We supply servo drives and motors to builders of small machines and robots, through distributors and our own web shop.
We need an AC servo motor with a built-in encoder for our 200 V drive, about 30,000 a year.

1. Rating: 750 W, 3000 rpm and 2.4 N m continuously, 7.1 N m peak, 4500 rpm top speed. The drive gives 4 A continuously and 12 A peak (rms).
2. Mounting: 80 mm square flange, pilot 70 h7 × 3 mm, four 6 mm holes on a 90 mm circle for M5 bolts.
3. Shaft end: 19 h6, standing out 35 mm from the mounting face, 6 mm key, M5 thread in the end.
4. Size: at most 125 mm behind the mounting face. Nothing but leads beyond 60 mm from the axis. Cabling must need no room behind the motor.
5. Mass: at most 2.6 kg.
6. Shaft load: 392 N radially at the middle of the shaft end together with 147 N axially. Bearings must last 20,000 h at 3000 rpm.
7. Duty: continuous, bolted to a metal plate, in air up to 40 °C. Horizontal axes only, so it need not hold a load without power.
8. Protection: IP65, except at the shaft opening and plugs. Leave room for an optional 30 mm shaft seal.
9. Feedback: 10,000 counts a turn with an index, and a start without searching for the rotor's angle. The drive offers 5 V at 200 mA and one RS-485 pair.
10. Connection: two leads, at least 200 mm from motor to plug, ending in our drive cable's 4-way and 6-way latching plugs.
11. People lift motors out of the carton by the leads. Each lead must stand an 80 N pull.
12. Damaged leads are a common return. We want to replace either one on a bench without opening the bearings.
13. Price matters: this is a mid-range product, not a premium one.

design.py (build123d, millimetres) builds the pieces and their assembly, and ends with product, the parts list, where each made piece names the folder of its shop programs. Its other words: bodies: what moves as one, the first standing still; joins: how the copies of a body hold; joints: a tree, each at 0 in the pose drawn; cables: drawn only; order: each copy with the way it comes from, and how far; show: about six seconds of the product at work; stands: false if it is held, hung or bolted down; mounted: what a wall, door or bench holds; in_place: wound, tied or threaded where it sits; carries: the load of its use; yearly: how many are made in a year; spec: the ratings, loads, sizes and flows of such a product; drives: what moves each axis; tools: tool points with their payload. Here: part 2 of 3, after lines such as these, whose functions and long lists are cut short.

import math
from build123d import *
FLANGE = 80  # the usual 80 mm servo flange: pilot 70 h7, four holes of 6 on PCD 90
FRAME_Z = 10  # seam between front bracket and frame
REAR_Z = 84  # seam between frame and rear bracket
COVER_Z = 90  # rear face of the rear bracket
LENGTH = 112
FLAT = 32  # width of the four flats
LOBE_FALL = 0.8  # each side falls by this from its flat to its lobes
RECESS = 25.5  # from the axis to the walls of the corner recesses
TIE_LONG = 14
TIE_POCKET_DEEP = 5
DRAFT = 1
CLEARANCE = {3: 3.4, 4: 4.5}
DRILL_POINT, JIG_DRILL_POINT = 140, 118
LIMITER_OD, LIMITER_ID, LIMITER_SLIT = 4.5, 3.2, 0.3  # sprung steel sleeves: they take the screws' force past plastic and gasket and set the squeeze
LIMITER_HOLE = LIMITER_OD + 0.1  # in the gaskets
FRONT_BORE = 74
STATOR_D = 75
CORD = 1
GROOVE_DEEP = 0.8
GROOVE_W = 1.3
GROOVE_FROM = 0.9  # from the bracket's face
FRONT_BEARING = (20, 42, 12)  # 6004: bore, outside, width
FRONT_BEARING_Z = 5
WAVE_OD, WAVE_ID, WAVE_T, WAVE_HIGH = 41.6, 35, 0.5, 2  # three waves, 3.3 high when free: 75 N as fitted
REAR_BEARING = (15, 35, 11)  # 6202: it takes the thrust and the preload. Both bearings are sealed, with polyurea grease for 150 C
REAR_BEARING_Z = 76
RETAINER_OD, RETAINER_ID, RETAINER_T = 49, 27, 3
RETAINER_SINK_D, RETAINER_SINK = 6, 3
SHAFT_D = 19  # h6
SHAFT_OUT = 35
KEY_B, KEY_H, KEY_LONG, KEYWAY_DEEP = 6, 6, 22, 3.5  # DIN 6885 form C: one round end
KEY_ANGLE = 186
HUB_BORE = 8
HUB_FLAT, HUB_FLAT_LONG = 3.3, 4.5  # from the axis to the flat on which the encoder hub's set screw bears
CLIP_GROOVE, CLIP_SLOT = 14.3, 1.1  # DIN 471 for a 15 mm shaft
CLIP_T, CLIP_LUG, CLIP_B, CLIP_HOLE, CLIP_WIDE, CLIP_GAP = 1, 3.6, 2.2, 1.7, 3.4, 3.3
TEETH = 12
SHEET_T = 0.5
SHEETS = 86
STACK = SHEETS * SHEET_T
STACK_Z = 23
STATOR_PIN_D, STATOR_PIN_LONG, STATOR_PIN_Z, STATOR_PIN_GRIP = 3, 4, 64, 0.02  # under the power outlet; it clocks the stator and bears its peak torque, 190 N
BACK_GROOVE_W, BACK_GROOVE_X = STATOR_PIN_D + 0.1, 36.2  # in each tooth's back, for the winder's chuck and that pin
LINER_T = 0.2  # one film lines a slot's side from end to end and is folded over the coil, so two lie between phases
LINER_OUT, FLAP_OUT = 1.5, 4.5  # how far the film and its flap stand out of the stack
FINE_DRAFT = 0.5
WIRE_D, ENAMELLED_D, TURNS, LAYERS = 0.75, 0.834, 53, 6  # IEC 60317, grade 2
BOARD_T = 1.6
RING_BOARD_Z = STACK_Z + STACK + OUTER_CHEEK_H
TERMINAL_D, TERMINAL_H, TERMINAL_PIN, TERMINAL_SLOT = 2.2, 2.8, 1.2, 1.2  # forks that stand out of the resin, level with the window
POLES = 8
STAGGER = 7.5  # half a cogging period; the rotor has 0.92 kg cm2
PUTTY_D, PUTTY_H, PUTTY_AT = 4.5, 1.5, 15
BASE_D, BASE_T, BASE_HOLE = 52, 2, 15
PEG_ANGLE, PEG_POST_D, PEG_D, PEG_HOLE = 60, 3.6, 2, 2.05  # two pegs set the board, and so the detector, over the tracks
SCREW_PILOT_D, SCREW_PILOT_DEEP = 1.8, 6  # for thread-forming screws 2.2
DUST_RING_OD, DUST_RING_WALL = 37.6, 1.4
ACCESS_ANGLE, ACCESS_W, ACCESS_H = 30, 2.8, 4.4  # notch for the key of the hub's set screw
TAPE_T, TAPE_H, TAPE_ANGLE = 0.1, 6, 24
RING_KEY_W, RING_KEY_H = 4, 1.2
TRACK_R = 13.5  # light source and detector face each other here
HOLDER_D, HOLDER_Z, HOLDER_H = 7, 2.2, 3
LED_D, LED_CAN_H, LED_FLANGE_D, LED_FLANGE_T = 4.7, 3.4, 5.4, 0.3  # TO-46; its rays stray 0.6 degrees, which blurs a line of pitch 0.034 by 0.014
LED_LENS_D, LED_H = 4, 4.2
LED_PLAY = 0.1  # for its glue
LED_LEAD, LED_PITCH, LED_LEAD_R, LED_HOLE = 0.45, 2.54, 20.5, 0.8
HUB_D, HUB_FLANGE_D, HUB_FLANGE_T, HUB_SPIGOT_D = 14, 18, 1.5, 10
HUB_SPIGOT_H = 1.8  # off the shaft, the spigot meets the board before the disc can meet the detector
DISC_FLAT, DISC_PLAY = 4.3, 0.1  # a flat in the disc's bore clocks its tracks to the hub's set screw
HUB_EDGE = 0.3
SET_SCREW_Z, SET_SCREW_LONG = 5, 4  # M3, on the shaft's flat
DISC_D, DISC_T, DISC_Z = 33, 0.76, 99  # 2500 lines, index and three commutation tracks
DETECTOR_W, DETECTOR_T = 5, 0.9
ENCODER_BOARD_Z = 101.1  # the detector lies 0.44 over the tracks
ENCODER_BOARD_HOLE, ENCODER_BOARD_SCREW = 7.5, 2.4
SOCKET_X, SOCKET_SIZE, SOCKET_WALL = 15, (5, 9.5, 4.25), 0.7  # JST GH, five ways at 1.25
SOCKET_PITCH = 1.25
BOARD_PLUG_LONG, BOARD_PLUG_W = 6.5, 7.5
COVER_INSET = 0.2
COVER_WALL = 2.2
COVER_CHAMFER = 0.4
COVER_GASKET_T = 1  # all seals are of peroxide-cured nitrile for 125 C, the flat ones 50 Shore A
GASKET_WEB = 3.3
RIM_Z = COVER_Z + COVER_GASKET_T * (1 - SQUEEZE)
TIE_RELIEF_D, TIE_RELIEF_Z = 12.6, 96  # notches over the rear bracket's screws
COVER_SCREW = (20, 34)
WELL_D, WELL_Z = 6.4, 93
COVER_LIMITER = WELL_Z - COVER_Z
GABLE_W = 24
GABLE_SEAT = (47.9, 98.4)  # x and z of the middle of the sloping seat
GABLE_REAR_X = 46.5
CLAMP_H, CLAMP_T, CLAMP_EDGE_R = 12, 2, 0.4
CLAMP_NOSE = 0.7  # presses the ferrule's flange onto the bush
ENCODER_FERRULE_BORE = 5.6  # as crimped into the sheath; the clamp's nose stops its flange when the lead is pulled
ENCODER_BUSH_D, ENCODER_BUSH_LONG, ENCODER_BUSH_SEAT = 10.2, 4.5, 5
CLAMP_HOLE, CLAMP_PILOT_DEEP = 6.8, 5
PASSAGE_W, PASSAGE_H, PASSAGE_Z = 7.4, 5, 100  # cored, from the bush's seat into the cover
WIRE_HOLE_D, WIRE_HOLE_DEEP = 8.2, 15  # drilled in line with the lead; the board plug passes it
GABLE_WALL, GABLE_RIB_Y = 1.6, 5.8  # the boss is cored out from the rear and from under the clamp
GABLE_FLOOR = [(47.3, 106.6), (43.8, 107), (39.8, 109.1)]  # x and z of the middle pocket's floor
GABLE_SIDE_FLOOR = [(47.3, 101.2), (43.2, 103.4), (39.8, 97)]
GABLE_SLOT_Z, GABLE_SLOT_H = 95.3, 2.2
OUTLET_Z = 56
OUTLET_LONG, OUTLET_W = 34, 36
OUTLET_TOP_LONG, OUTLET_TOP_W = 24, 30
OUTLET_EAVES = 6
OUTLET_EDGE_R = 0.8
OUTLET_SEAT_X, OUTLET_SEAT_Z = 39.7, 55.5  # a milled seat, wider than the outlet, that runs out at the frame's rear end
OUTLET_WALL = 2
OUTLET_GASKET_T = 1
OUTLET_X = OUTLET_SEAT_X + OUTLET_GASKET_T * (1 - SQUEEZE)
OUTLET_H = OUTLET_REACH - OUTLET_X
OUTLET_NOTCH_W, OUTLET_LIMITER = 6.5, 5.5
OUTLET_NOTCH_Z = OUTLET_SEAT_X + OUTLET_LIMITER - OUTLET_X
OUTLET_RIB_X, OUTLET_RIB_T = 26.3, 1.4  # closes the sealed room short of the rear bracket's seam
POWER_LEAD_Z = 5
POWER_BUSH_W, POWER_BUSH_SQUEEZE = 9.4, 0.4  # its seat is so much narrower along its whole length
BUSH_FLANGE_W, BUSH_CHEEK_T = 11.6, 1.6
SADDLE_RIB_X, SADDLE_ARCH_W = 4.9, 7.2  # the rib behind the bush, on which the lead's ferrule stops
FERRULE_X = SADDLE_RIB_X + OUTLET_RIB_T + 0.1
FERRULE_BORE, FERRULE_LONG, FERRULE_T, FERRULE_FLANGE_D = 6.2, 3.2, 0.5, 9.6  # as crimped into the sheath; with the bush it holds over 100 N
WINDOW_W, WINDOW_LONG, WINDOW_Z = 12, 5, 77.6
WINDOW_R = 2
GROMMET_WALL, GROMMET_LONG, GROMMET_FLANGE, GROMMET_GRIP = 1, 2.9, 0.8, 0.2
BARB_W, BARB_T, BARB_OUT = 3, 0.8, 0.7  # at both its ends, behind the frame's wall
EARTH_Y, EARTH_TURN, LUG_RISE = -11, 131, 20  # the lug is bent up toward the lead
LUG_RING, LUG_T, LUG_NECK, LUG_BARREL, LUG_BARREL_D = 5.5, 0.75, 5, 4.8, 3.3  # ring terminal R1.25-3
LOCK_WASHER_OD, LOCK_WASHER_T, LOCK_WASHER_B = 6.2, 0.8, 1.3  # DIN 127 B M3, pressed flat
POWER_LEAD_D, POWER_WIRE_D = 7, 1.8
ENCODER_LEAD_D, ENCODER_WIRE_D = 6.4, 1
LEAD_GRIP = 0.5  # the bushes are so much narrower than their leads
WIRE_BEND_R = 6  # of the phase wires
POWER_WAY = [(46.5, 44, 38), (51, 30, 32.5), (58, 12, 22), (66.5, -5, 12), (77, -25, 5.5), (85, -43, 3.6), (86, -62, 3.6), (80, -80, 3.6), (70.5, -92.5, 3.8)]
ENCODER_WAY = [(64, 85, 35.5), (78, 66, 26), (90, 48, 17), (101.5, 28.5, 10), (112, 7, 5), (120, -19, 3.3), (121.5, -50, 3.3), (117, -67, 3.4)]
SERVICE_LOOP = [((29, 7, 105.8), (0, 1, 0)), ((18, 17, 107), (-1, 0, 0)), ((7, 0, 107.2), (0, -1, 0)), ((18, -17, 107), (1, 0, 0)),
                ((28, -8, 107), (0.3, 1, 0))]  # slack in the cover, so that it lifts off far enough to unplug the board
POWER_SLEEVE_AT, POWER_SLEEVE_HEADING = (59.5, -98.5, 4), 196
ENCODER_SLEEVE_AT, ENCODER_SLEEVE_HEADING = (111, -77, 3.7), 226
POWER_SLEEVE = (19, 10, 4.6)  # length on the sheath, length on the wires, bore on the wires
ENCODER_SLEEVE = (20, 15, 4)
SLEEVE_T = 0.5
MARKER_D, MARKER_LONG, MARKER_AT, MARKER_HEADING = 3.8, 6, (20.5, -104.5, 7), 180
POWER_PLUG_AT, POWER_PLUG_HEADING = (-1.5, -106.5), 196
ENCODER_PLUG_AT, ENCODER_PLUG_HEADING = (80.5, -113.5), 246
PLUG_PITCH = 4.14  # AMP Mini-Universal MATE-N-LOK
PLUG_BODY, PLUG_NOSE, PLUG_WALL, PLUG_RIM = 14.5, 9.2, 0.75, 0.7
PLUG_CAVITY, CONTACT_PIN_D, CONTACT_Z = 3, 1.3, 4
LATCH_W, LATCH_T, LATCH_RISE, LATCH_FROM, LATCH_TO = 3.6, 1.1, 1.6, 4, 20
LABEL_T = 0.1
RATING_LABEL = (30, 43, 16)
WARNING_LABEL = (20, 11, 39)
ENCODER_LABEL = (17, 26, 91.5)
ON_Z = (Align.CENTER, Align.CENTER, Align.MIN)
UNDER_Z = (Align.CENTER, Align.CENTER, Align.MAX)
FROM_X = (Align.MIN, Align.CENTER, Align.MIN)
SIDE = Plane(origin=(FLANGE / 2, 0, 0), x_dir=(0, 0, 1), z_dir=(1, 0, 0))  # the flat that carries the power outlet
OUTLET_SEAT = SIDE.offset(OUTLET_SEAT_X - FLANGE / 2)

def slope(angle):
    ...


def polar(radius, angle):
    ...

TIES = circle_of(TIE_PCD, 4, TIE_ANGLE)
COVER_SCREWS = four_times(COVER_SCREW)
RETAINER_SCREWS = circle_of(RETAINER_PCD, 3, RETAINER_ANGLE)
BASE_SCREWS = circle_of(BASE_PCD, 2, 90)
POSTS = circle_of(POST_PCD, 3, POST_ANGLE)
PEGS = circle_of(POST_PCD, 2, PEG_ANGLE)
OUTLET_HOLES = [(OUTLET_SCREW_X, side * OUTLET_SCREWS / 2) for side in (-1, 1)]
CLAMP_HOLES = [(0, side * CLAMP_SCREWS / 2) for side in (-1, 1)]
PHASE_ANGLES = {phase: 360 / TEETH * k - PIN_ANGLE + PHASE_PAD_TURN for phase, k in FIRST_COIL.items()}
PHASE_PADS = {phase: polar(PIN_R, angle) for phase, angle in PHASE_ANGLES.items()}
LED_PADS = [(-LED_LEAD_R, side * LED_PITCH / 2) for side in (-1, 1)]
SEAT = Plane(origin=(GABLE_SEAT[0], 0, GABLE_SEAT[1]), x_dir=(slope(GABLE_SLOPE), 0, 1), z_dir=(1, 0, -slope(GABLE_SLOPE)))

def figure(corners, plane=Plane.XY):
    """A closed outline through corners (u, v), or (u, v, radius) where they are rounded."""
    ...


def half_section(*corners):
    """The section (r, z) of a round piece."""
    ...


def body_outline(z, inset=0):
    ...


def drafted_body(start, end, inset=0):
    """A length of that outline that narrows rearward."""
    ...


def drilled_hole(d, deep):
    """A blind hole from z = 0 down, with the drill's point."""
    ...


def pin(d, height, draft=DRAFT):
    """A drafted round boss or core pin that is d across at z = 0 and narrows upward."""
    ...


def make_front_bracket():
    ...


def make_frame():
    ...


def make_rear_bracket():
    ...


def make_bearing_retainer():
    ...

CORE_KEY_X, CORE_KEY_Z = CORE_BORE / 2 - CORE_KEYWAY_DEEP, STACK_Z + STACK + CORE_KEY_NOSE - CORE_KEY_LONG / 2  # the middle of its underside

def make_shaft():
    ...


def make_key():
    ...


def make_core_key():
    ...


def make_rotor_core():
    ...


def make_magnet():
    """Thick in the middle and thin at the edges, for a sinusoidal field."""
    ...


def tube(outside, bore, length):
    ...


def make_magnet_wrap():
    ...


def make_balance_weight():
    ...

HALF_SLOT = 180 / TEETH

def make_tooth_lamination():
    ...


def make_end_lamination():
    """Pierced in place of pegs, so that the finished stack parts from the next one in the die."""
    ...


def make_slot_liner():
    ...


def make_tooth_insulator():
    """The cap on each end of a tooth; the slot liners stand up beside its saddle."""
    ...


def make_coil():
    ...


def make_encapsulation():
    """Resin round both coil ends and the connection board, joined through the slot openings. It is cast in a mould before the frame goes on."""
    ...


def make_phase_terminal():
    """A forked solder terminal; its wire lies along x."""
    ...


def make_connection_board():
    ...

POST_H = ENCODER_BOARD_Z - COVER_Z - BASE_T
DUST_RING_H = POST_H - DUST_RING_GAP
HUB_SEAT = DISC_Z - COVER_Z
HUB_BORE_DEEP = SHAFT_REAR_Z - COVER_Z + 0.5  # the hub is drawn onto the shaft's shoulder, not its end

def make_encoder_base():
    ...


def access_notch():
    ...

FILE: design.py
def make_dust_ring():
    outer, inner, lean = DUST_RING_OD / 2, DUST_RING_OD / 2 - DUST_RING_WALL, DUST_RING_H * slope(DRAFT)
    with BuildPart() as ring:
        revolve(half_section((inner, 0), (outer, 0), (outer - lean, DUST_RING_H), (inner + lean, DUST_RING_H), (inner, HOLDER_Z)), Axis.Z)
        with BuildSketch(Plane.XY.offset(HOLDER_Z)):  # holder for the light source
            with Locations((-TRACK_R, 0)):
                Circle(HOLDER_D / 2)
                Rectangle(inner + 0.5 - TRACK_R, HOLDER_D, align=(Align.MAX, Align.CENTER))
                Circle((LED_D + LED_PLAY) / 2, mode=Mode.SUBTRACT)
        extrude(amount=HOLDER_H)
        Box(2 * DUST_RING_OD, RING_KEY_W, RING_KEY_H, align=ON_Z, mode=Mode.SUBTRACT)  # notches for the key and the light's leads
        add(access_notch(), mode=Mode.SUBTRACT)
    return ring.part


def make_dust_tape():
    """It closes the dust ring's access notch."""
    foot, head = DUST_RING_OD / 2, DUST_RING_OD / 2 - TAPE_H * slope(DRAFT)
    with BuildPart() as tape:
        revolve(half_section((foot, 0), (foot + TAPE_T, 0), (head + TAPE_T, TAPE_H), (head, TAPE_H)), Axis.Z, TAPE_ANGLE)
    return tape.part


def make_light_source():
    """A point source behind a collimating lens, its leads formed round the dust ring to the board; z = 0 is the top of its flange."""
    low, high, out = LED_LEAD - HOLDER_Z, POST_H + BOARD_T + 0.8 - HOLDER_Z, TRACK_R - LED_LEAD_R
    can, lens, crown = LED_D / 2, LED_LENS_D / 2, LED_H - LED_CAN_H
    with BuildPart() as led:
        with BuildSketch(Plane.XZ):
            with BuildLine():
                Polyline((0, LED_H), (0, -LED_FLANGE_T), (LED_FLANGE_D / 2, -LED_FLANGE_T), (LED_FLANGE_D / 2, 0), (can, 0), (can, LED_CAN_H), (lens, LED_CAN_H))
                RadiusArc((0, LED_H), (lens, LED_CAN_H), (lens**2 + crown**2) / (2 * crown))
            make_face()
        revolve(axis=Axis.Z)
        for _, y in LED_PADS:
            with BuildLine():
                FilletPolyline((0, y, -LED_FLANGE_T), (0, y, low), (out, y, low), (out, y, high), radius=0.7)
            with BuildSketch(Plane(origin=(0, y, -LED_FLANGE_T))):
                Circle(LED_LEAD / 2)
            sweep()
    return led.part


def make_encoder_hub():
    top, edge = HUB_SEAT + HUB_SPIGOT_H, HUB_EDGE
    with BuildPart() as hub:
        revolve(half_section(
            (HUB_BORE / 2 + edge, 0), (HUB_D / 2 - edge, 0), (HUB_D / 2, edge), (HUB_D / 2, HUB_SEAT - HUB_FLANGE_T), (HUB_FLANGE_D / 2, HUB_SEAT - HUB_FLANGE_T),
            (HUB_FLANGE_D / 2, HUB_SEAT), (HUB_SPIGOT_D / 2, HUB_SEAT), (HUB_SPIGOT_D / 2, top - edge), (HUB_SPIGOT_D / 2 - edge, top),
            (CLEARANCE[3] / 2, top), (CLEARANCE[3] / 2, HUB_BORE_DEEP), (HUB_BORE / 2, HUB_BORE_DEEP), (HUB_BORE / 2, edge)), Axis.Z)
        with BuildSketch(Plane.YZ.offset(1)):
            with Locations((0, SET_SCREW_Z)):
                Circle(3 / 2)
        extrude(amount=HUB_D, mode=Mode.SUBTRACT)
        with Locations((DISC_FLAT, 0, HUB_SEAT)):
            Box(HUB_D, HUB_D, HUB_SPIGOT_H, align=FROM_X, mode=Mode.SUBTRACT)
    return hub.part


def make_code_disc():
    """Its tracks face the detector, and its index lies over the flat."""
    with BuildPart() as disc:
        with BuildSketch(mode=Mode.PRIVATE) as bore:
            Circle((HUB_SPIGOT_D + DISC_PLAY) / 2)
            with Locations((DISC_FLAT + DISC_PLAY / 2, 0)):
                Rectangle(HUB_D, HUB_D, align=(Align.MIN, Align.CENTER), mode=Mode.SUBTRACT)
        Cylinder(DISC_D / 2, DISC_T, align=ON_Z)
        extrude(bore.sketch, DISC_T, mode=Mode.SUBTRACT)
    return disc.part


def make_detector():
    with BuildPart() as chip:
        Box(DETECTOR_W, DETECTOR_W, DETECTOR_T, align=UNDER_Z)
    return chip.part


def make_encoder_board():
    with BuildPart() as board:
        with BuildSketch():
            Circle(BASE_D / 2)
            Circle(ENCODER_BOARD_HOLE / 2, mode=Mode.SUBTRACT)
            with Locations(*POSTS):
                Circle(ENCODER_BOARD_SCREW / 2, mode=Mode.SUBTRACT)
            with Locations(*PEGS):
                Circle(PEG_HOLE / 2, mode=Mode.SUBTRACT)
            with Locations(*LED_PADS):
                Circle(LED_HOLE / 2, mode=Mode.SUBTRACT)
        extrude(amount=BOARD_T)
    return board.part


def board_plug_body(length):
    """The keyed section that socket and plug share."""
    _, wide, high = SOCKET_SIZE
    with BuildPart() as body:
        with Locations((1, 0, SOCKET_WALL)):
            Box(length, BOARD_PLUG_W, high - 3 * SOCKET_WALL, align=FROM_X)
            Box(length, wide / 3, high - 2 * SOCKET_WALL, align=FROM_X)
    return body.part


def make_board_socket():
    with BuildPart() as socket:
        Box(*SOCKET_SIZE, align=FROM_X)
        add(board_plug_body(BOARD_PLUG_LONG), mode=Mode.SUBTRACT)
    return socket.part


def make_board_plug():
    return board_plug_body(BOARD_PLUG_LONG)


# ---------------------------------------------------------------- Cover and outlets
BUSH_CONE = (ENCODER_BUSH_D - ENCODER_LEAD_D + LEAD_GRIP) / 2 / slope(JIG_DRILL_POINT / 2)


def gable_corners():
    """The encoder outlet's boss in side view (x, z)."""
    foot, ridge = (SEAT.from_local_coords((u, 0, 0)) for u in (-CLAMP_H / 2, CLAMP_H / 2 + 1))
    wall = FLANGE / 2 - COVER_INSET
    return [(wall - 1.5, RIM_Z), (wall, RIM_Z), (foot.X, foot.Z), (ridge.X, ridge.Z), (GABLE_REAR_X, LENGTH), (wall - 1.5, LENGTH)]


def gable_pocket(floor, y_from, y_to):
    """A pocket in the rear of the boss."""
    front, rear = floor[-1][0], floor[0][0]
    with BuildPart() as pocket:
        with BuildSketch(Plane.XY.offset(LENGTH)):
            with Locations((front, y_from)):
                RectangleRounded(rear - front, y_to - y_from, 0.8, align=Align.MIN)
        extrude(amount=min(z for _, z in floor) - LENGTH, taper=DRAFT)
        extrude(figure([*floor, (front, LENGTH), (rear, LENGTH)], Plane.XZ), GABLE_W, both=True, mode=Mode.INTERSECT)
    return pocket.part


def slide_pins():
    """What is cored along x under the clamp: the room behind the bush's seat, and a slot beside each screw."""
    start, wall = GABLE_SEAT[0] + 3, FLANGE / 2 - COVER_INSET
    inner, outer = GABLE_RIB_Y, GABLE_W / 2 - GABLE_WALL
    with BuildPart() as pins:
        with BuildSketch(Plane.YZ.offset(start)):
            with Locations((0, PASSAGE_Z)):
                SlotOverall(PASSAGE_W, PASSAGE_H)
        extrude(amount=wall - 2 * COVER_WALL - start, taper=DRAFT)
        with BuildSketch(Plane.YZ.offset(start)):
            with Locations(*[(side * (inner + outer) / 2, GABLE_SLOT_Z) for side in (-1, 1)]):
                SlotOverall(outer - inner, GABLE_SLOT_H)
        extrude(amount=wall - start, taper=DRAFT)
    return pins.part


def cover_room():
    """The inside of the cover, less the columns in its eight lobes."""
    high = LENGTH - COVER_WALL - RIM_Z
    with BuildPart() as room:
        add(drafted_body(RIM_Z, RIM_Z + high, COVER_INSET + COVER_WALL))
        for places, d in ((COVER_SCREWS, WELL_D), (TIES, TIE_RELIEF_D)):
            column = pin(d + 4, high, -DRAFT)
            with Locations(*[(x, y, RIM_Z) for x, y in places]):
                add(column, mode=Mode.SUBTRACT)
    return room.part


def relief_pins():
    """Room for the heads of the rear bracket's screws; the lobes behind them are cored out."""
    relief, core = pin(TIE_RELIEF_D, TIE_RELIEF_Z - RIM_Z), pin(WELL_D, LENGTH - COVER_WALL - RIM_Z)
    with BuildPart() as pins:
        with PolarLocations(0, 4):
            with Locations((*TIES[0], RIM_Z)):
                add(relief)
            with Locations((*COVER_SCREW[::-1], RIM_Z)):
                add(core)
    return pins.part


def cover_moulding():
    high = LENGTH - RIM_Z
    with BuildPart() as cover:
        add(drafted_body(RIM_Z, LENGTH, COVER_INSET))
        with BuildPart() as gable:
            with BuildSketch(Plane.XY.offset(RIM_Z)):
                Rectangle(2 * FLANGE, GABLE_W)
            extrude(amount=high, taper=DRAFT)
            extrude(figure(gable_corners(), Plane.XZ), GABLE_W, both=True, mode=Mode.INTERSECT)
        chamfer(cover.faces().sort_by(Axis.Z)[-1].edges(), COVER_CHAMFER)
        add(cover_room(), mode=Mode.SUBTRACT)
        add(relief_pins(), mode=Mode.SUBTRACT)
        add(slide_pins(), mode=Mode.SUBTRACT)
        middle, inner, outer = GABLE_RIB_Y - GABLE_WALL / 2, GABLE_RIB_Y + GABLE_WALL / 2, GABLE_W / 2 - GABLE_WALL
        for floor, y_from, y_to in ((GABLE_FLOOR, -middle, middle), (GABLE_SIDE_FLOOR, inner, outer), (GABLE_SIDE_FLOOR, -outer, -inner)):
            add(gable_pocket(floor, y_from, y_to), mode=Mode.SUBTRACT)
        well = pin(WELL_D, LENGTH - WELL_Z, -DRAFT)
        with Locations(*[(x, y, WELL_Z) for x, y in COVER_SCREWS]):
            add(well, mode=Mode.SUBTRACT)
            Hole(LIMITER_OD / 2)
    return cover.part


def make_encoder_cover():
    with BuildPart() as cover:
        add(cover_moulding())
        seat, pilot = drilled_hole(ENCODER_BUSH_D, ENCODER_BUSH_SEAT), drilled_hole(SCREW_PILOT_D, CLAMP_PILOT_DEEP)
        with Locations(SEAT.location):  # square to the sloping face: the bush's seat, the wires' hole and the pilots of the clamp's screws
            add(seat, mode=Mode.SUBTRACT)
            Hole(WIRE_HOLE_D / 2, WIRE_HOLE_DEEP)
            with Locations(*CLAMP_HOLES):
                add(pilot, mode=Mode.SUBTRACT)
    return cover.part


def make_cover_gasket():
    with BuildPart() as gasket:
        with BuildSketch() as opening:
            add(body_outline(0, COVER_INSET + GASKET_WEB))
            with Locations(*TIES):
                Circle(TIE_RELIEF_D / 2 + GASKET_WEB, mode=Mode.SUBTRACT)
            with Locations(*COVER_SCREWS):
                Circle(CLEARANCE[3] / 2 + GASKET_WEB, mode=Mode.SUBTRACT)
        with BuildSketch() as flat:
            add(body_outline(0, COVER_INSET))
            add(opening.sketch, mode=Mode.SUBTRACT)
            with Locations(*TIES):
                Circle(TIE_RELIEF_D / 2, mode=Mode.SUBTRACT)
            with Locations(*COVER_SCREWS):
                Circle(LIMITER_HOLE / 2, mode=Mode.SUBTRACT)
        extrude(flat.sketch, COVER_GASKET_T)
    return gasket.part


def make_encoder_lead_clamp():
    with BuildPart() as clamp:
        with BuildSketch():
            RectangleRounded(CLAMP_H, GABLE_W - 0.4, 0.5)
        extrude(amount=CLAMP_T)
        fillet(clamp.edges().group_by(Axis.Z)[-1], CLAMP_EDGE_R)
        Cylinder(ENCODER_BUSH_D / 2 - 0.1, CLAMP_NOSE, align=UNDER_Z)
        Hole(CLAMP_HOLE / 2)
        with Locations(*CLAMP_HOLES):
            Hole(ENCODER_BOARD_SCREW / 2)
    return clamp.part


def make_encoder_bush():
    """Its inner end has the cone of its drilled seat, so that the clamp squeezes it onto the lead; its outer end is widened for the ferrule."""
    outer, inner = ENCODER_BUSH_D / 2, (ENCODER_LEAD_D - LEAD_GRIP) / 2
    barrel, step = ENCODER_FERRULE_BORE / 2 + FERRULE_T, ENCODER_BUSH_SEAT - CLAMP_NOSE - FERRULE_LONG
    with BuildPart() as bush:
        revolve(half_section((inner, -BUSH_CONE), (outer, 0), (outer, ENCODER_BUSH_LONG), (barrel, ENCODER_BUSH_LONG), (barrel, step), (inner, step)), Axis.Z)
    return bush.part


def outlet_block(wall=0):
    """The power outlet's outside, or with a wall its inside: upright to the eaves, then bevelled at the sides and the rear."""
    levels = [(0, OUTLET_LONG, OUTLET_W), (OUTLET_EAVES - wall / 2, OUTLET_LONG - 0.1, OUTLET_W - 0.2), (OUTLET_H - wall, OUTLET_TOP_LONG + 0.7 * wall, OUTLET_TOP_W + 0.7 * wall)]
    with BuildPart() as block:
        for z, rear, wide in levels:
            front, side = wall + z * slope(DRAFT), wide / 2 - wall
            with BuildSketch(Plane.XY.offset(z)):
                Polygon((front, -side), (rear - wall, -side), (rear - wall, side), (front, side), align=None)
        loft(ruled=True)
    return block.part


def arch(wide, start, end):
    """A length of the power bush or of its seat: round about the lead and open toward the frame."""
    with BuildPart() as vault:
        with BuildSketch(Plane.YZ.offset(start)):
            with BuildLine():
                ThreePointArc((wide / 2, POWER_LEAD_Z), (0, POWER_LEAD_Z + wide / 2), (-wide / 2, POWER_LEAD_Z))
                Polyline((-wide / 2, POWER_LEAD_Z), (-wide / 2 - 0.1, 0), (wide / 2 + 0.1, 0), (wide / 2, POWER_LEAD_Z))
            make_face()
        extrude(amount=end - start, dir=(1, 0, 0))
    return vault.part


def screw_notches(wide, z):
    with BuildSketch(Plane.XY.offset(z)) as notches:
        with Locations(*[(x, y + math.copysign(wide / 2, y)) for x, y in OUTLET_HOLES]):
            SlotCenterToCenter(wide, wide, rotation=90)
    return notches.sketch


def outlet_room():
    """The inside of the power outlet, less its screw columns, its cross ribs and the cheeks that squeeze the bush's flange."""
    seat = BUSH_FLANGE_W - POWER_BUSH_SQUEEZE
    with BuildPart() as saddle:
        with BuildSketch():
            Rectangle(SADDLE_RIB_X + OUTLET_RIB_T / 2, seat + 2 * BUSH_CHEEK_T, align=(Align.MIN, Align.CENTER))
        extrude(amount=OUTLET_H, taper=-FINE_DRAFT)
        add(arch(seat, -1, FERRULE_X), mode=Mode.SUBTRACT)
    with BuildPart() as room:
        add(outlet_block(OUTLET_WALL))
        extrude(screw_notches(OUTLET_NOTCH_W + 3.2, 0), OUTLET_H, taper=-DRAFT, mode=Mode.SUBTRACT)
        with BuildSketch():
            with Locations((OUTLET_RIB_X, 0), (SADDLE_RIB_X + OUTLET_RIB_T / 2, 0)):
                Rectangle(OUTLET_RIB_T, OUTLET_W)
        extrude(amount=OUTLET_H, taper=-FINE_DRAFT, mode=Mode.SUBTRACT)
        add(saddle.part, mode=Mode.SUBTRACT)
    return room.part


def make_power_outlet():
    with BuildPart() as outlet:
        add(outlet_block())
        fillet([edge for edge in outlet.edges() if edge.center().Z > 0.1], OUTLET_EDGE_R)
        add(outlet_room(), mode=Mode.SUBTRACT)
        extrude(screw_notches(OUTLET_NOTCH_W, OUTLET_NOTCH_Z), OUTLET_H, taper=-DRAFT, mode=Mode.SUBTRACT)
        add(arch(POWER_BUSH_W - POWER_BUSH_SQUEEZE, 0, OUTLET_WALL + 1), mode=Mode.SUBTRACT)
        add(arch(SADDLE_ARCH_W, OUTLET_WALL, FERRULE_X + 1), mode=Mode.SUBTRACT)
        with Locations(*OUTLET_HOLES):
            Hole(LIMITER_OD / 2)
    return outlet.part


def make_power_bush():
    """Its flange lies between the outlet's front wall and the saddle rib; its flat side presses the gasket as the outlet's rim does."""
    with BuildPart() as bush:
        add(arch(POWER_BUSH_W, 0.3, SADDLE_RIB_X))
        add(arch(BUSH_FLANGE_W, OUTLET_WALL, SADDLE_RIB_X))
        with BuildSketch(Plane.YZ):
            with Locations((0, POWER_LEAD_Z)):
                Circle((POWER_LEAD_D - LEAD_GRIP) / 2)
        extrude(amount=OUTLET_LONG, mode=Mode.SUBTRACT)
    return bush.part


def window_outline(grow, z=0):
    with BuildSketch(Plane.XY.offset(z)) as outline:
        RectangleRounded(WINDOW_LONG + 2 * grow, WINDOW_W + 2 * grow, WINDOW_R + grow)
    return outline.sketch


def make_window_grommet():
    """It keeps the phase wires off the edges of the frame's window."""
    with BuildPart() as grommet:
        extrude(window_outline(GROMMET_GRIP), -GROMMET_LONG)
        extrude(window_outline(GROMMET_FLANGE), GROMMET_WALL)
        with BuildPart():
            loft([window_outline(BARB_OUT, -GROMMET_LONG), window_outline(GROMMET_GRIP, -GROMMET_LONG - BARB_T)], ruled=True)
            Box(BARB_W, FLANGE, FLANGE, mode=Mode.INTERSECT)
        extrude(window_outline(GROMMET_GRIP - GROMMET_WALL), GROMMET_LONG + BARB_T, both=True, mode=Mode.SUBTRACT)
    return grommet.part


def make_outlet_gasket():
    front, rear, side = SADDLE_RIB_X + OUTLET_RIB_T, OUTLET_RIB_X - OUTLET_RIB_T / 2, OUTLET_W / 2 - GASKET_WEB
    with BuildPart() as gasket:
        with BuildSketch() as opening:
            with Locations(((front + rear) / 2, 0)):
                RectangleRounded(rear - front, 2 * side, 1)
            add(screw_notches(CLEARANCE[3] + 2 * GASKET_WEB, 0), mode=Mode.SUBTRACT)
        with BuildSketch() as flat:
            RectangleRounded(REAR_Z - OUTLET_Z, OUTLET_W, 0.5, align=(Align.MIN, Align.CENTER))
            add(opening.sketch, mode=Mode.SUBTRACT)
            add(screw_notches(LIMITER_HOLE, 0), mode=Mode.SUBTRACT)
        extrude(flat.sketch, OUTLET_GASKET_T)
    return gasket.part


# ---------------------------------------------------------------- Standard parts
def make_cap_screw():
    """ISO 4762 M4."""
    with BuildPart() as screw:
        revolve(half_section((0, -TIE_LONG), (1.55, -TIE_LONG), (2, 0.48 - TIE_LONG), (2, 0), (3.5, 0), (3.5, 3.6), (3.15, 4), (0, 4)), Axis.Z)
        with BuildSketch(Plane.XY.offset(4)):
            RegularPolygon(1.5, 6, major_radius=False)
        extrude(amount=-2.2, mode=Mode.SUBTRACT)
    return screw.part


def pan_screw(d, length, head_d, head_h, tip_d, tip_long):
    with BuildPart() as screw:
        revolve(half_section((0, -length), (tip_d / 2, -length), (d / 2, tip_long - length), (d / 2, 0), (head_d / 2, 0), (head_d / 2, head_h, 0.55 * head_h), (0, head_h)), Axis.Z)
        with BuildSketch(Plane.XY.offset(head_h)):
            Rectangle(d, d / 4)
            Rectangle(d / 4, d)
        extrude(amount=-0.6 * head_h, mode=Mode.SUBTRACT)
    return screw.part


def make_m3_screw(length):
    """ISO 7045 M3."""
    return pan_screw(3, length, 5.6, 2.4, 2.3, 0.36)


def make_tapping_screw():
    """Thread-forming, 2.2 x 6.5."""
    return pan_screw(2.2, 6.5, 4.2, 1.8, 0.4, 1.76)


def make_set_screw():
    """ISO 4026 M3."""
    with BuildPart() as screw:
        revolve(half_section((0, -SET_SCREW_LONG), (1.15, -SET_SCREW_LONG), (1.5, 0.36 - SET_SCREW_LONG), (1.5, 0), (0, 0)), Axis.Z)
        with BuildSketch():
            RegularPolygon(0.75, 6, major_radius=False)
        extrude(amount=-1.2, mode=Mode.SUBTRACT)
    return screw.part


def make_stator_pin():
    """ISO 2338."""
    with BuildPart() as dowel:
        Cylinder(STATOR_PIN_D / 2, STATOR_PIN_LONG, align=ON_Z)
        chamfer(dowel.edges().filter_by(GeomType.CIRCLE), STATOR_PIN_D / 10)
    return dowel.part


def make_limiter(length):
    """A rolled compression limiter, as sprung into its hole."""
    with BuildPart() as limiter:
        add(tube(LIMITER_OD, LIMITER_ID, length))
        Box(LIMITER_OD, LIMITER_SLIT, length, align=FROM_X, mode=Mode.SUBTRACT)
    return limiter.part


def make_lead_ferrule(bore):
    inner, outer, flange = bore / 2, bore / 2 + FERRULE_T, FERRULE_FLANGE_D / 2
    with BuildPart() as ferrule:
        revolve(half_section((inner, 0, FERRULE_T), (flange, 0), (flange, FERRULE_T), (outer, FERRULE_T), (outer, FERRULE_LONG), (inner, FERRULE_LONG)), Axis.Z)
    return ferrule.part


def make_inner_ring(bore, outside, width):
    with BuildPart() as ring:
        add(tube(bore + 0.32 * (outside - bore), bore, width))
        with Locations((0, 0, width / 2)):
            Torus((bore + outside) / 4, 0.15 * (outside - bore) + 0.02, mode=Mode.SUBTRACT)  # raceway
    return ring.part


def make_outer_ring(bore, outside, width):
    with BuildPart() as ring:
        add(tube(outside, bore + 0.32 * (outside - bore) + 0.5, width))
        chamfer(ring.edges().filter_by(GeomType.CIRCLE).group_by(SortBy.RADIUS)[-1], 0.3)
        with Locations((0, 0, width / 2)):
            Torus((bore + outside) / 4, 0.15 * (outside - bore))
    return ring.part


def wave(radius):
    rise = (WAVE_HIGH - WAVE_T) / 2
    return Edge.make_spline([(*polar(radius, a), rise + rise * math.cos(math.radians(3 * a))) for a in range(0, 360, 10)], periodic=True)


def make_wave_washer():
    with BuildPart() as washer:
        extrude(Face.make_surface_from_curves(wave(WAVE_ID / 2), wave(WAVE_OD / 2)), amount=WAVE_T, dir=(0, 0, 1))
    return washer.part


def make_circlip():
    inner, across = CLIP_GROOVE / 2, (CLIP_GAP + CLIP_WIDE) / 2
    with BuildPart() as ring:
        with BuildSketch() as flat:
            with Locations((0, 0.2 * CLIP_B)):
                Circle(inner + 0.8 * CLIP_B)
            with Locations((-across, -0.6 * inner), (across, -0.6 * inner)):
                Rectangle(CLIP_WIDE, inner + CLIP_LUG, align=(Align.CENTER, Align.MAX))
            Circle(inner + CLIP_LUG, mode=Mode.INTERSECT)
            Circle(inner, mode=Mode.SUBTRACT)
            Rectangle(CLIP_GAP, inner + 2 * CLIP_LUG, align=(Align.CENTER, Align.MAX), mode=Mode.SUBTRACT)
            fillet(flat.vertices(), 0.15 * CLIP_B)
            down = math.sqrt((inner + CLIP_LUG - CLIP_HOLE) ** 2 - across**2)
            with Locations((-across, -down), (across, -down)):
                Circle(CLIP_HOLE / 2, mode=Mode.SUBTRACT)
        extrude(amount=CLIP_T)
    return ring.part


def o_ring_bore(bore):
    """The next stock size under the groove's root."""
    return math.floor(bore - 2 * GROOVE_DEEP)


def make_o_ring(bore):
    with BuildPart() as ring:
        Torus((o_ring_bore(bore) + CORD) / 2, CORD / 2)
    return ring.part


LUG_MOUTH = Pos(LUG_NECK, 0, 0.1) * Rot(0, -LUG_RISE, 0) * Pos(0, 0, LUG_BARREL_D / 2)  # where the barrel starts; its x runs along the wire


def make_earth_lug():
    with BuildPart() as lug:
        with BuildSketch():
            Circle(LUG_RING / 2)
            Rectangle(LUG_NECK + 0.5, LUG_BARREL_D - 0.5, align=(Align.MIN, Align.CENTER))
            Circle(3.2 / 2, mode=Mode.SUBTRACT)
        extrude(amount=LUG_T)
        with BuildSketch(Plane(LUG_MOUTH * Plane.YZ.location)):
            Circle(LUG_BARREL_D / 2)
            Circle(POWER_WIRE_D / 2, mode=Mode.SUBTRACT)
        extrude(amount=LUG_BARREL)
    return lug.part


def make_earth_washer():
    with BuildPart() as washer:
        Cylinder(LOCK_WASHER_OD / 2, LOCK_WASHER_T, align=ON_Z)
        Hole(LOCK_WASHER_OD / 2 - LOCK_WASHER_B)
        with Locations(Location((LOCK_WASHER_OD / 2, 0, LOCK_WASHER_T / 2), (30, 0, 0))):  # the slanting split
            Box(LOCK_WASHER_OD / 2, LOCK_WASHER_B / 5, 4 * LOCK_WASHER_T, mode=Mode.SUBTRACT)
    return washer.part


def plug_ways(columns):
    """Middles (y, z) of a plug's cavities, in two rows."""
    return [((k - (columns - 1) / 2) * PLUG_PITCH, row * PLUG_PITCH / 2) for row in (1, -1) for k in range(columns)]


def make_plug(columns):
    """A latching plug housing; the wires enter at x = 0 and the latch is on top."""
    wide, high = columns * PLUG_PITCH + 2 * PLUG_WALL, 2 * PLUG_PITCH + 2 * PLUG_WALL
    with BuildPart() as plug:
        with BuildSketch(Plane.YZ):
            RectangleRounded(wide, high, 0.6)
        extrude(amount=PLUG_BODY)
        with BuildSketch(Plane.YZ):
            RectangleRounded(wide + 2 * PLUG_RIM, high + 2 * PLUG_RIM, 0.4)
        extrude(amount=1)
        with BuildSketch(Plane.YZ.offset(PLUG_BODY)):
            with Locations(*plug_ways(columns)):
                RectangleRounded(PLUG_PITCH - 0.3, PLUG_PITCH - 0.3, 0.6)
        extrude(amount=PLUG_NOSE)
        top, under = high / 2, high / 2 + LATCH_RISE
        latch = [(PLUG_BODY - 3, top), (PLUG_BODY - 1, top), (PLUG_BODY - 1, under - 0.6), (LATCH_TO - 2, under - 0.8), (LATCH_TO - 2, top), (LATCH_TO, under - 0.4),
                 (LATCH_TO, under + 0.1), (LATCH_FROM, under + LATCH_T), (LATCH_FROM, under), (PLUG_BODY - 3, under - 0.5)]
        extrude(figure(latch, Plane.XZ), LATCH_W / 2, both=True)
        with BuildSketch(Plane.YZ):
            with Locations(*plug_ways(columns)):
                Circle(PLUG_CAVITY / 2)
        extrude(amount=PLUG_BODY + PLUG_NOSE, mode=Mode.SUBTRACT)
    return plug.part


def make_contact(wire_d):
    """A crimp pin; the wire enters at z = 0."""
    barrel, tip = PLUG_BODY - CONTACT_Z, PLUG_BODY + PLUG_NOSE - CONTACT_Z - 1
    with BuildPart() as contact:
        revolve(half_section((wire_d / 2, 0), (PLUG_CAVITY / 2, 0), (PLUG_CAVITY / 2, barrel), (CONTACT_PIN_D / 2, barrel + 1), (CONTACT_PIN_D / 2, tip, 0.5),
                             (0, tip), (0, 4), (wire_d / 2, 4)), Axis.Z)
    return contact.part


def make_sleeve(lead_d, on_sheath, on_wires, bore):
    """Shrunk over a sheath's end and down onto its wires."""
    inside = [(lead_d / 2, 0), (lead_d / 2, on_sheath - 1), (bore / 2, on_sheath + 1), (bore / 2, on_sheath + on_wires)]
    with BuildPart() as sleeve:
        revolve(half_section(*inside, *[(r + SLEEVE_T, z) for r, z in inside[::-1]]), Axis.Z)
    return sleeve.part


def make_wire_marker():
    return tube(MARKER_D, POWER_WIRE_D, MARKER_LONG)


def make_flat_label(length, wide, _):
    with BuildPart() as label:
        with BuildSketch():
            RectangleRounded(length, wide, 1, align=(Align.MIN, Align.CENTER))
        extrude(amount=LABEL_T)
    return label.part

def make_rating_label():
    """It is wider than the flat, and follows the frame's fall on both sides."""
    length, wide, _ = RATING_LABEL
    fall = LOBE_FALL * (wide - FLAT) / (2 * RECESS - FLAT)
    under = [(-wide / 2, -fall), (-FLAT / 2, 0), (FLAT / 2, 0), (wide / 2, -fall)]
    with BuildPart() as label:
        extrude(figure(under + [(y, z + LABEL_T) for y, z in under[::-1]], Plane.YZ), length, dir=(1, 0, 0))
    return label.part


# ---------------------------------------------------------------- Places
MOTOR = Location((0, 0, FLANGE / 2), (-90, 0, 0))
ROTOR = MOTOR * Rot(0, 0, KEY_ANGLE)
FLIP = Rot(180, 0, 0)
ALONG_X = Rot(0, 90, 0)
ON_SEAT = MOTOR * OUTLET_SEAT.location
OUTLET = ON_SEAT * Pos(OUTLET_Z, 0, OUTLET_X - OUTLET_SEAT_X)
CLAMP = MOTOR * SEAT.location
EARTH = ON_SEAT * Pos(WINDOW_Z, -EARTH_Y) * Rot(0, 0, -EARTH_TURN)
TOP = MOTOR * Rot(0, 0, -90) * SIDE.location
SOCKET = MOTOR * Pos(SOCKET_X, 0, ENCODER_BOARD_Z + BOARD_T)
PLUG_AXIS_Z = PLUG_PITCH + PLUG_WALL + PLUG_RIM
POWER_PLUG = Pos(*POWER_PLUG_AT, PLUG_AXIS_Z) * Rot(0, 0, POWER_PLUG_HEADING) * Rot(90, 0, 0)
ENCODER_PLUG = Pos(*ENCODER_PLUG_AT, PLUG_AXIS_Z) * Rot(0, 0, ENCODER_PLUG_HEADING)
POWER_SLEEVE_PLACE = Pos(*POWER_SLEEVE_AT) * Rot(0, 0, POWER_SLEEVE_HEADING)
ENCODER_SLEEVE_PLACE = Pos(*ENCODER_SLEEVE_AT) * Rot(0, 0, ENCODER_SLEEVE_HEADING)
MARKER = Pos(*MARKER_AT) * Rot(0, 0, MARKER_HEADING)
TOOTH_PLACES = [MOTOR * Rot(0, 0, 2 * HALF_SLOT * k) for k in range(TEETH)]
ROW_PLACES = [ROTOR * Pos(0, 0, z) * way * Rot(0, 0, -STAGGER / 2) for z, way in ((STACK_Z, Location()), (STACK_Z + STACK, FLIP))]
WINDOW_WAYS = {"U": 3, "V": -0.6, "W": -3}  # the y at which each phase wire passes the window
FORK_ANGLES = {"U": PHASE_ANGLES["U"] - 90, "V": 10, "W": PHASE_ANGLES["W"] + 90}  # the way in which it leaves its terminal
TERMINALS = {phase: MOTOR * Pos(*PHASE_PADS[phase], RING_BOARD_Z + BOARD_T) * Rot(0, 0, angle) for phase, angle in FORK_ANGLES.items()}


def at_depth(z, x=0, y=0):
    return MOTOR * Pos(x, y, z)


def waypoint(place, point, heading=(1, 0, 0)):
    """A point of a cable and its direction there, given in the coordinates of place."""
    start, ahead = ((place * Pos(p)).position for p in (Vector(point), Vector(point) + Vector(heading).normalized()))
    return start, ahead - start


def sheath(first, way, last):
    """A lead's way from inside its outlet over the floor into its sleeve."""
    points = [first[-1][0], *map(Vector, way), last[0][0]]
    return first + [(b, ((c - b).normalized() + (b - a).normalized()).normalized()) for a, b, c in zip(points, points[1:], points[2:])] + last


def beside(way, right, up, top=(0, 0, 1)):
    """The way of one wire of a bundle."""
    sides = [heading.cross(Vector(top)).normalized() for _, heading in way]
    return [(point + side * right + side.cross(heading) * up, heading) for (point, heading), side in zip(way, sides)]


def cable(d, finish, way):
    return {"d": d, "finish": finish, "through": [["stator", [round(v, 2) for v in point], [round(v, 3) for v in heading]] for point, heading in way]}


def sleeve_way(place, sleeve):
    return [waypoint(place, (x, 0, 0)) for x in (0, sleeve[0] - 1, sleeve[0] + sleeve[1])]


def into_plug(plug, way):
    return [waypoint(plug, (x, *way)) for x in (0, CONTACT_Z + 2)]


def power_cables():
    way = sheath([waypoint(OUTLET, (x, 0, POWER_LEAD_Z), (-1, 0, 0)) for x in (FERRULE_X + FERRULE_LONG + 0.2, 0)], POWER_WAY, sleeve_way(POWER_SLEEVE_PLACE, POWER_SLEEVE))
    s = POWER_WIRE_D / 2 + 0.05

    def from_terminal(phase, high):
        """A phase wire lies level from its fork to the window, and turns forward in the outlet to its height in the sheath."""
        y, top, wall = WINDOW_WAYS[phase], OUTLET_X + POWER_LEAD_Z + high, STATOR_D / 2
        side = math.copysign(1, y)
        fork = waypoint(TERMINALS[phase], (TERMINAL_D / 2, 0, WINDOW_Z - RING_BOARD_Z - BOARD_T))
        bend = [waypoint(MOTOR, (wall - WIRE_BEND_R, y + side * WIRE_BEND_R, WINDOW_Z), (0, -side, 0))] * (phase != "V")
        return [fork, *bend, *(waypoint(MOTOR, (x, y, WINDOW_Z)) for x in (wall, top - WIRE_BEND_R)),
                waypoint(MOTOR, (top, 0.7 * y, WINDOW_Z - WIRE_BEND_R), (0, -0.07 * y, -1))]

    def laid(right, up):
        """The wires make a quarter turn in the sheath."""
        return beside(way[:2], up, -right) + beside(way[2:], right, up)

    red, white, black = from_terminal("U", s), from_terminal("V", -s), from_terminal("W", s)
    green = [waypoint(EARTH * LUG_MOUTH, (x, 0, 0)) for x in (1, LUG_BARREL)]
    marker = [waypoint(MARKER, (x, 0, 0)) for x in (0, MARKER_LONG)]
    ways = plug_ways(2)
    return [
        cable(POWER_LEAD_D, "black rubber", way[:-1]),
        cable(POWER_WIRE_D, "red plastic", red + laid(s, -s) + into_plug(POWER_PLUG, ways[0])),
        cable(POWER_WIRE_D, "white plastic", white + laid(s, s) + marker + into_plug(POWER_PLUG, ways[1])),
        cable(POWER_WIRE_D, "black plastic", black + laid(-s, -s) + into_plug(POWER_PLUG, ways[2])),
        cable(POWER_WIRE_D, "#4fae3c plastic", green + laid(-s, s) + into_plug(POWER_PLUG, ways[3])),
    ]


def encoder_cables():
    way = sheath([waypoint(CLAMP, (0, 0, z), (0, 0, 1)) for z in (-ENCODER_BUSH_SEAT - BUSH_CONE + 0.1, CLAMP_T)], ENCODER_WAY, sleeve_way(ENCODER_SLEEVE_PLACE, ENCODER_SLEEVE))
    loop = [waypoint(SOCKET, (1 + BOARD_PLUG_LONG, 0, 1.8)), *(waypoint(MOTOR, *place) for place in SERVICE_LOOP)]
    hole = [waypoint(CLAMP, (0, 0, 2 - WIRE_HOLE_DEEP), (0, 0, 1))]
    wires = [("white plastic", 3), ("black plastic", 1), ("#8fb4e8 plastic", 0), ("#7a3c8c plastic", 2), ("black plastic", 5)]  # 5 V, 0 V, PS, /PS, shield; and their ways in the plug
    return [cable(ENCODER_LEAD_D, "black rubber", way[:-1])] + [
        cable(ENCODER_WIRE_D, finish, beside(loop, (2 - k) * SOCKET_PITCH, 0, (0, 1, 0)) + beside(hole + way, *polar(1.1, 216 + 72 * k)) + into_plug(ENCODER_PLUG, plug_ways(3)[pole]))
        for k, (finish, pole) in enumerate(wires)]


if __name__ == "__main__":
    lamination, insulator, coil, magnet, core = make_tooth_lamination(), make_tooth_insulator(), make_coil(), make_magnet(), make_rotor_core()
    end_lamination, liner, terminal = make_end_lamination(), make_slot_liner(), make_phase_terminal()
    cover_limiter, outlet_limiter = make_limiter(COVER_LIMITER), make_limiter(OUTLET_LIMITER)
    cap_screw, tapping_screw, weight = make_cap_screw(), make_tapping_screw(), make_balance_weight()
    power_contact, encoder_contact = make_contact(POWER_WIRE_D), make_contact(ENCODER_WIRE_D)
    m3 = {length: make_m3_screw(length) for length in (5, 6, 8, 10, 14)}
    groove_middle = GROOVE_FROM + GROOVE_W / 2
    assembly = Compound(children=[
        MOTOR * make_frame(),  # Frame-1
        MOTOR * make_front_bracket(),  # Front bracket-1
        MOTOR * make_rear_bracket(),  # Rear bracket-1
        *[at_depth(TIE_POCKET_DEEP, x, y) * FLIP * cap_screw for x, y in TIES],  # Bracket screw
        *[at_depth(COVER_Z, x, y) * cap_screw for x, y in TIES],  # Bracket screw
        at_depth(FRAME_Z + groove_middle) * make_o_ring(FRONT_BORE),  # Front O-ring-1
        at_depth(REAR_Z - groove_middle) * make_o_ring(STATOR_D),  # Rear O-ring-1
        *[tooth * Pos(0, 0, STACK_Z + k * SHEET_T) * lamination for tooth in TOOTH_PLACES for k in range(SHEETS - 1)],  # Tooth lamination
        *[tooth * Pos(0, 0, STACK_Z + STACK - SHEET_T) * end_lamination for tooth in TOOTH_PLACES],  # End lamination
        *[tooth * Pos(0, 0, STACK_Z + STACK / 2) * side * liner for tooth in TOOTH_PLACES for side in (Location(), FLIP)],  # Slot liner
        *[tooth * end * insulator for tooth in TOOTH_PLACES for end in (Pos(0, 0, STACK_Z) * FLIP, Pos(0, 0, STACK_Z + STACK))],  # Tooth insulator
        *[tooth * Pos(0, 0, STACK_Z + STACK / 2) * coil for tooth in TOOTH_PLACES],  # Coil
        MOTOR * make_encapsulation(),  # Encapsulation-1
        at_depth(RING_BOARD_Z) * make_connection_board(),  # Connection board-1
        *[place * terminal for place in TERMINALS.values()],  # Phase terminal
        at_depth(STATOR_PIN_Z, BACK_GROOVE_X + 0.1) * ALONG_X * make_stator_pin(),  # Stator pin-1
        ROTOR * make_shaft(),  # Shaft-1
        ROTOR * SIDE.location * Pos(-SHAFT_OUT, 0, SHAFT_D / 2 - KEYWAY_DEEP - FLANGE / 2) * make_key(),  # Key-1
        ROTOR * SIDE.location * Pos(CORE_KEY_Z, 0, CORE_KEY_X - FLANGE / 2) * make_core_key(),  # Core key-1
        *[row * core for row in ROW_PLACES],  # Rotor core
        *[row * Rot(0, 0, 360 / POLES * k) * magnet for row in ROW_PLACES for k in range(POLES)],  # Magnet
        ROW_PLACES[0] * make_magnet_wrap(),  # Magnet wrap-1
        *[row * Pos(0, PUTTY_AT) * FLIP * weight for row in ROW_PLACES],  # Balance weight
        at_depth(FRONT_BEARING_Z) * make_inner_ring(*FRONT_BEARING),  # Front bearing inner ring-1
        at_depth(FRONT_BEARING_Z) * make_outer_ring(*FRONT_BEARING),  # Front bearing outer ring-1
        at_depth(FRONT_BEARING_Z - WAVE_HIGH) * make_wave_washer(),  # Wave washer-1
        at_depth(REAR_BEARING_Z) * make_inner_ring(*REAR_BEARING),  # Rear bearing inner ring-1
        at_depth(REAR_BEARING_Z) * make_outer_ring(*REAR_BEARING),  # Rear bearing outer ring-1
        at_depth(REAR_BEARING_Z + REAR_BEARING[2]) * make_circlip(),  # Circlip-1
        at_depth(REAR_BEARING_Z - RETAINER_T) * make_bearing_retainer(),  # Bearing retainer-1
        *[at_depth(COVER_Z - RETAINER_SINK, x, y) * m3[14] for x, y in RETAINER_SCREWS],  # Retainer screw
        at_depth(COVER_Z) * make_encoder_base(),  # Encoder base-1
        *[at_depth(COVER_Z + BASE_T, x, y) * m3[6] for x, y in BASE_SCREWS],  # Base screw
        at_depth(COVER_Z + BASE_T) * make_dust_ring(),  # Dust ring-1
        at_depth(COVER_Z + BASE_T) * Rot(0, 0, ACCESS_ANGLE - TAPE_ANGLE / 2) * make_dust_tape(),  # Dust tape-1
        at_depth(COVER_Z + BASE_T + HOLDER_Z, -TRACK_R) * make_light_source(),  # Light source-1
        ROTOR * Pos(0, 0, COVER_Z) * make_encoder_hub(),  # Encoder hub-1
        ROTOR * Pos(HUB_FLAT + SET_SCREW_LONG, 0, COVER_Z + SET_SCREW_Z) * ALONG_X * make_set_screw(),  # Hub set screw-1
        ROTOR * Pos(0, 0, DISC_Z) * make_code_disc(),  # Code disc-1
        at_depth(DISC_Z + HUB_SPIGOT_H) * m3[8],  # Hub screw-1
        at_depth(ENCODER_BOARD_Z) * make_encoder_board(),  # Encoder board-1
        at_depth(ENCODER_BOARD_Z, -TRACK_R) * make_detector(),  # Detector-1
        SOCKET * make_board_socket(),  # Board socket-1
        SOCKET * make_board_plug(),  # Board plug-1
        *[at_depth(ENCODER_BOARD_Z + BOARD_T, x, y) * tapping_screw for x, y in POSTS],  # Board screw
        at_depth(COVER_Z) * make_cover_gasket(),  # Cover gasket-1
        MOTOR * make_encoder_cover(),  # Encoder cover-1
        *[at_depth(COVER_Z, x, y) * cover_limiter for x, y in COVER_SCREWS],  # Cover limiter
        *[at_depth(WELL_Z, x, y) * m3[8] for x, y in COVER_SCREWS],  # Cover screw
        CLAMP * Pos(0, 0, -ENCODER_BUSH_SEAT) * make_encoder_bush(),  # Encoder bush-1
        CLAMP * Pos(0, 0, -CLAMP_NOSE) * FLIP * make_lead_ferrule(ENCODER_FERRULE_BORE),  # Encoder ferrule-1
        CLAMP * make_encoder_lead_clamp(),  # Encoder lead clamp-1
        *[CLAMP * Pos(x, y, CLAMP_T) * tapping_screw for x, y in CLAMP_HOLES],  # Clamp screw
        ON_SEAT * Pos(WINDOW_Z, 0) * make_window_grommet(),  # Window grommet-1
        EARTH * make_earth_lug(),  # Earth lug-1
        EARTH * Pos(0, 0, LUG_T) * make_earth_washer(),  # Earth washer-1
        EARTH * Pos(0, 0, LUG_T + LOCK_WASHER_T) * m3[5],  # Earth screw-1
        ON_SEAT * Pos(OUTLET_Z, 0) * make_outlet_gasket(),  # Outlet gasket-1
        OUTLET * make_power_bush(),  # Power bush-1
        OUTLET * Pos(FERRULE_X, 0, POWER_LEAD_Z) * ALONG_X * make_lead_ferrule(FERRULE_BORE),  # Lead ferrule-1
        OUTLET * make_power_outlet(),  # Power outlet-1
        *[ON_SEAT * Pos(OUTLET_Z + x, y) * outlet_limiter for x, y in OUTLET_HOLES],  # Outlet limiter
        *[OUTLET * Pos(x, y, OUTLET_NOTCH_Z) * m3[10] for x, y in OUTLET_HOLES],  # Outlet screw
        POWER_SLEEVE_PLACE * ALONG_X * make_sleeve(POWER_LEAD_D, *POWER_SLEEVE),  # Power sleeve-1
        ENCODER_SLEEVE_PLACE * ALONG_X * make_sleeve(ENCODER_LEAD_D, *ENCODER_SLEEVE),  # Encoder sleeve-1
        MARKER * ALONG_X * make_wire_marker(),  # Wire marker-1
        POWER_PLUG * make_plug(2),  # Power plug-1
        ENCODER_PLUG * make_plug(3),  # Encoder plug-1
        *[POWER_PLUG * Pos(CONTACT_Z, y, z) * ALONG_X * power_contact for y, z in plug_ways(2)],  # Power contact
        *[ENCODER_PLUG * Pos(CONTACT_Z, *plug_ways(3)[k]) * ALONG_X * encoder_contact for k in (0, 1, 2, 3, 5)],  # Encoder contact
        MOTOR * SIDE.location * Pos(RATING_LABEL[2], 0) * make_rating_label(),  # Rating label-1
        TOP * Pos(WARNING_LABEL[2], 0) * make_flat_label(*WARNING_LABEL),  # Warning label-1
        TOP * Pos(RIM_Z, 0, -COVER_INSET) * Rot(0, DRAFT, 0) * Pos(ENCODER_LABEL[2] - RIM_Z, 0) * make_flat_label(*ENCODER_LABEL),  # Encoder label-1
    ])


def copies(name, count, first=1):
    return [f"{name}-{k}" for k in range(first, first + count)]


def made(folder, material, finish):
    return {"folder": folder, "material": material, "finish": finish}


def bought(name, material, finish, grams, **more):
    return {"bought": name, "material": material, "finish": finish, "grams": grams, **more}


def put(names, way, travel, **more):
    return {"put": [names] if isinstance(names, str) else names, "from": list(way), "travel": travel, **more}


def tooth_steps(k):
    """One segment: lined, capped at both ends and wound; the liners' flaps are then folded over the coil."""
    # The stack leaves the die interlocked; its sheets are listed one by one
    return [*[put(sheet, REAR, 10) for sheet in STACKS[k]], put(copies("Slot liner", 2, 2 * k + 1), REAR, 55),
            put(f"Tooth insulator-{2 * k + 1}", FRONT, 15), put(f"Tooth insulator-{2 * k + 2}", REAR, 15), {"put": [f"Coil-{k + 1}"], "in_place": "wound"}]


FRONT, REAR, RIGHT, UP = (0, -1, 0), (0, 1, 0), (1, 0, 0), (0, 0, 1)
OUT_OF_GABLE = tuple(waypoint(CLAMP, (0, 0, 0), (0, 0, 1))[1])
OUT_OF_NOTCH = tuple(waypoint(MOTOR * Rot(0, 0, ACCESS_ANGLE), (0, 0, 0))[1])
KEY_WAY = tuple(waypoint(ROTOR, (0, 0, 0))[1])
STACKS = [[*copies("Tooth lamination", SHEETS - 1, 1 + k * (SHEETS - 1)), f"End lamination-{k + 1}"] for k in range(TEETH)]
MAGNETS = copies("Magnet", 2 * POLES)
WELD_SPOTS = [SHEETS * k // 8 for k in (1, 3, 5, 7)]
POWER_PLUG_NAME = "plug AMP 172167-1, 4 ways, with crimp pins, 600 V 9 A"
ENCODER_PLUG_NAME = "plug AMP 172168-1, 6 ways, with crimp pins"
BOARD_CONNECTOR_NAME = "connector JST GH, 5 ways, keyed socket and latching plug, 50 V 1 A"

product = {
    "name": "AC servo motor 750 W with incremental encoder",
    "yearly": 30000,
    "pieces": {
        "Frame": made("frame", "aluminium 6063-T6", "aluminium"),
        "Front bracket": made("front_bracket", "aluminium A380", "aluminium"),
        "Rear bracket": made("rear_bracket", "aluminium A380", "aluminium"),
        "Bearing retainer": made("bearing_retainer", "steel DC01", "zinc steel"),
        "Shaft": made("shaft", "steel C45", "bright steel"),
        "Rotor core": made("rotor_core", "sintered steel", "steel"),
        "Tooth lamination": made("tooth_lamination", "electrical steel M400-50A", "steel"),
        "End lamination": made("end_lamination", "electrical steel M400-50A", "steel"),
        "Tooth insulator": made("tooth_insulator", "PBT-GF30 V0", "#e8e2cf plastic"),
        "Connection board": made("connection_board", "FR4", "green plastic"),
        "Encoder base": made("encoder_base", "PPS-GF40", "black plastic"),
        "Dust ring": made("dust_ring", "PBT-GF30", "black plastic"),
        "Encoder hub": made("encoder_hub", "brass C360", "brass"),
        "Encoder board": made("encoder_board", "FR4", "green plastic"),
        "Encoder cover": made("encoder_cover", "PBT-GF30 V0", "#38383b plastic"),
        "Cover gasket": made("cover_gasket", "rubber NBR", "black rubber"),
        "Encoder lead clamp": made("encoder_lead_clamp", "PBT-GF30 V0", "#38383b plastic"),
        "Encoder bush": made("encoder_bush", "rubber NBR", "black rubber"),
        "Power outlet": made("power_outlet", "PBT-GF30 V0", "#38383b plastic"),
        "Power bush": made("power_bush", "rubber NBR", "black rubber"),
        "Window grommet": made("window_grommet", "rubber NBR", "black rubber"),
        "Outlet gasket": made("outlet_gasket", "rubber NBR", "black rubber"),
        "Coil": bought(f"enamelled copper wire {WIRE_D}, grade 2, 200 C, {TURNS} turns of motor winding", "copper", "copper", 25),
        "Slot liner": bought(f"polyester slot-insulation film {LINER_T}, class B, slit to {STACK + 2 * FLAP_OUT:g}, cut and creased off the roll by the inserter", "PET", "#f3f1e8 plastic", 0.38, flexible=True),
        "Encapsulation": bought("epoxy potting resin, heat-conducting, 155 C", "epoxy resin", "#4a4038 plastic", 55),
        "Phase terminal": bought("forked solder terminal for boards, pin 1.2, for 0.75 mm2 wire, 15 A", "brass, tinned", "tin", 0.1),
        "Stator pin": {"bought": f"ISO2338 {STATOR_PIN_D}x{STATOR_PIN_LONG}"},
        "Magnet": bought("arc magnet NdFeB N45SH, 21.5 x 12.8 x 3, nickel-plated", "neodymium", "nickel", 5.1),
        "Magnet wrap": bought("glass-fibre banding tape 0.2, resin-impregnated", "glass fibre", "#d8d2a8 plastic", 2),
        "Balance weight": bought("epoxy balancing putty", "epoxy resin", "#3b6fb5 plastic", 0.05),
        "Key": bought("parallel key DIN6885 C 6 x 6 x 22, steel C45", "steel C45", "bright steel", 6),
        "Core key": bought("parallel key DIN6885 A 4 x 4 x 45, steel C45", "steel C45", "bright steel", 5.5),
        "Front bearing inner ring": {"bought": "BEARING 6004"},
        "Front bearing outer ring": {"bought": "BEARING 6004"},
        "Rear bearing inner ring": {"bought": "BEARING 6202"},
        "Rear bearing outer ring": {"bought": "BEARING 6202"},
        "Wave washer": bought("wave spring washer for bearing 6004, 41.6 x 35 x 0.5, 3.3 high free, 75 N at 2", "spring steel", "bright steel", 1.6, flexible=True),
        "Circlip": bought("shaft circlip DIN 471 15 x 1, groove 14.3 x 1.1", "spring steel", "blackened spring steel", 0.7, flexible=True),
        "Front O-ring": {"bought": f"ORING {o_ring_bore(FRONT_BORE)}x{CORD}"},
        "Rear O-ring": {"bought": f"ORING {o_ring_bore(STATOR_D)}x{CORD}"},
        "Bracket screw": {"bought": f"ISO4762 M4x{TIE_LONG}", "finish": "blackened steel"},
        "Retainer screw": {"bought": "ISO7045 M3x14"},
        "Base screw": {"bought": "ISO7045 M3x6"},
        "Hub screw": {"bought": "ISO7045 M3x8"},
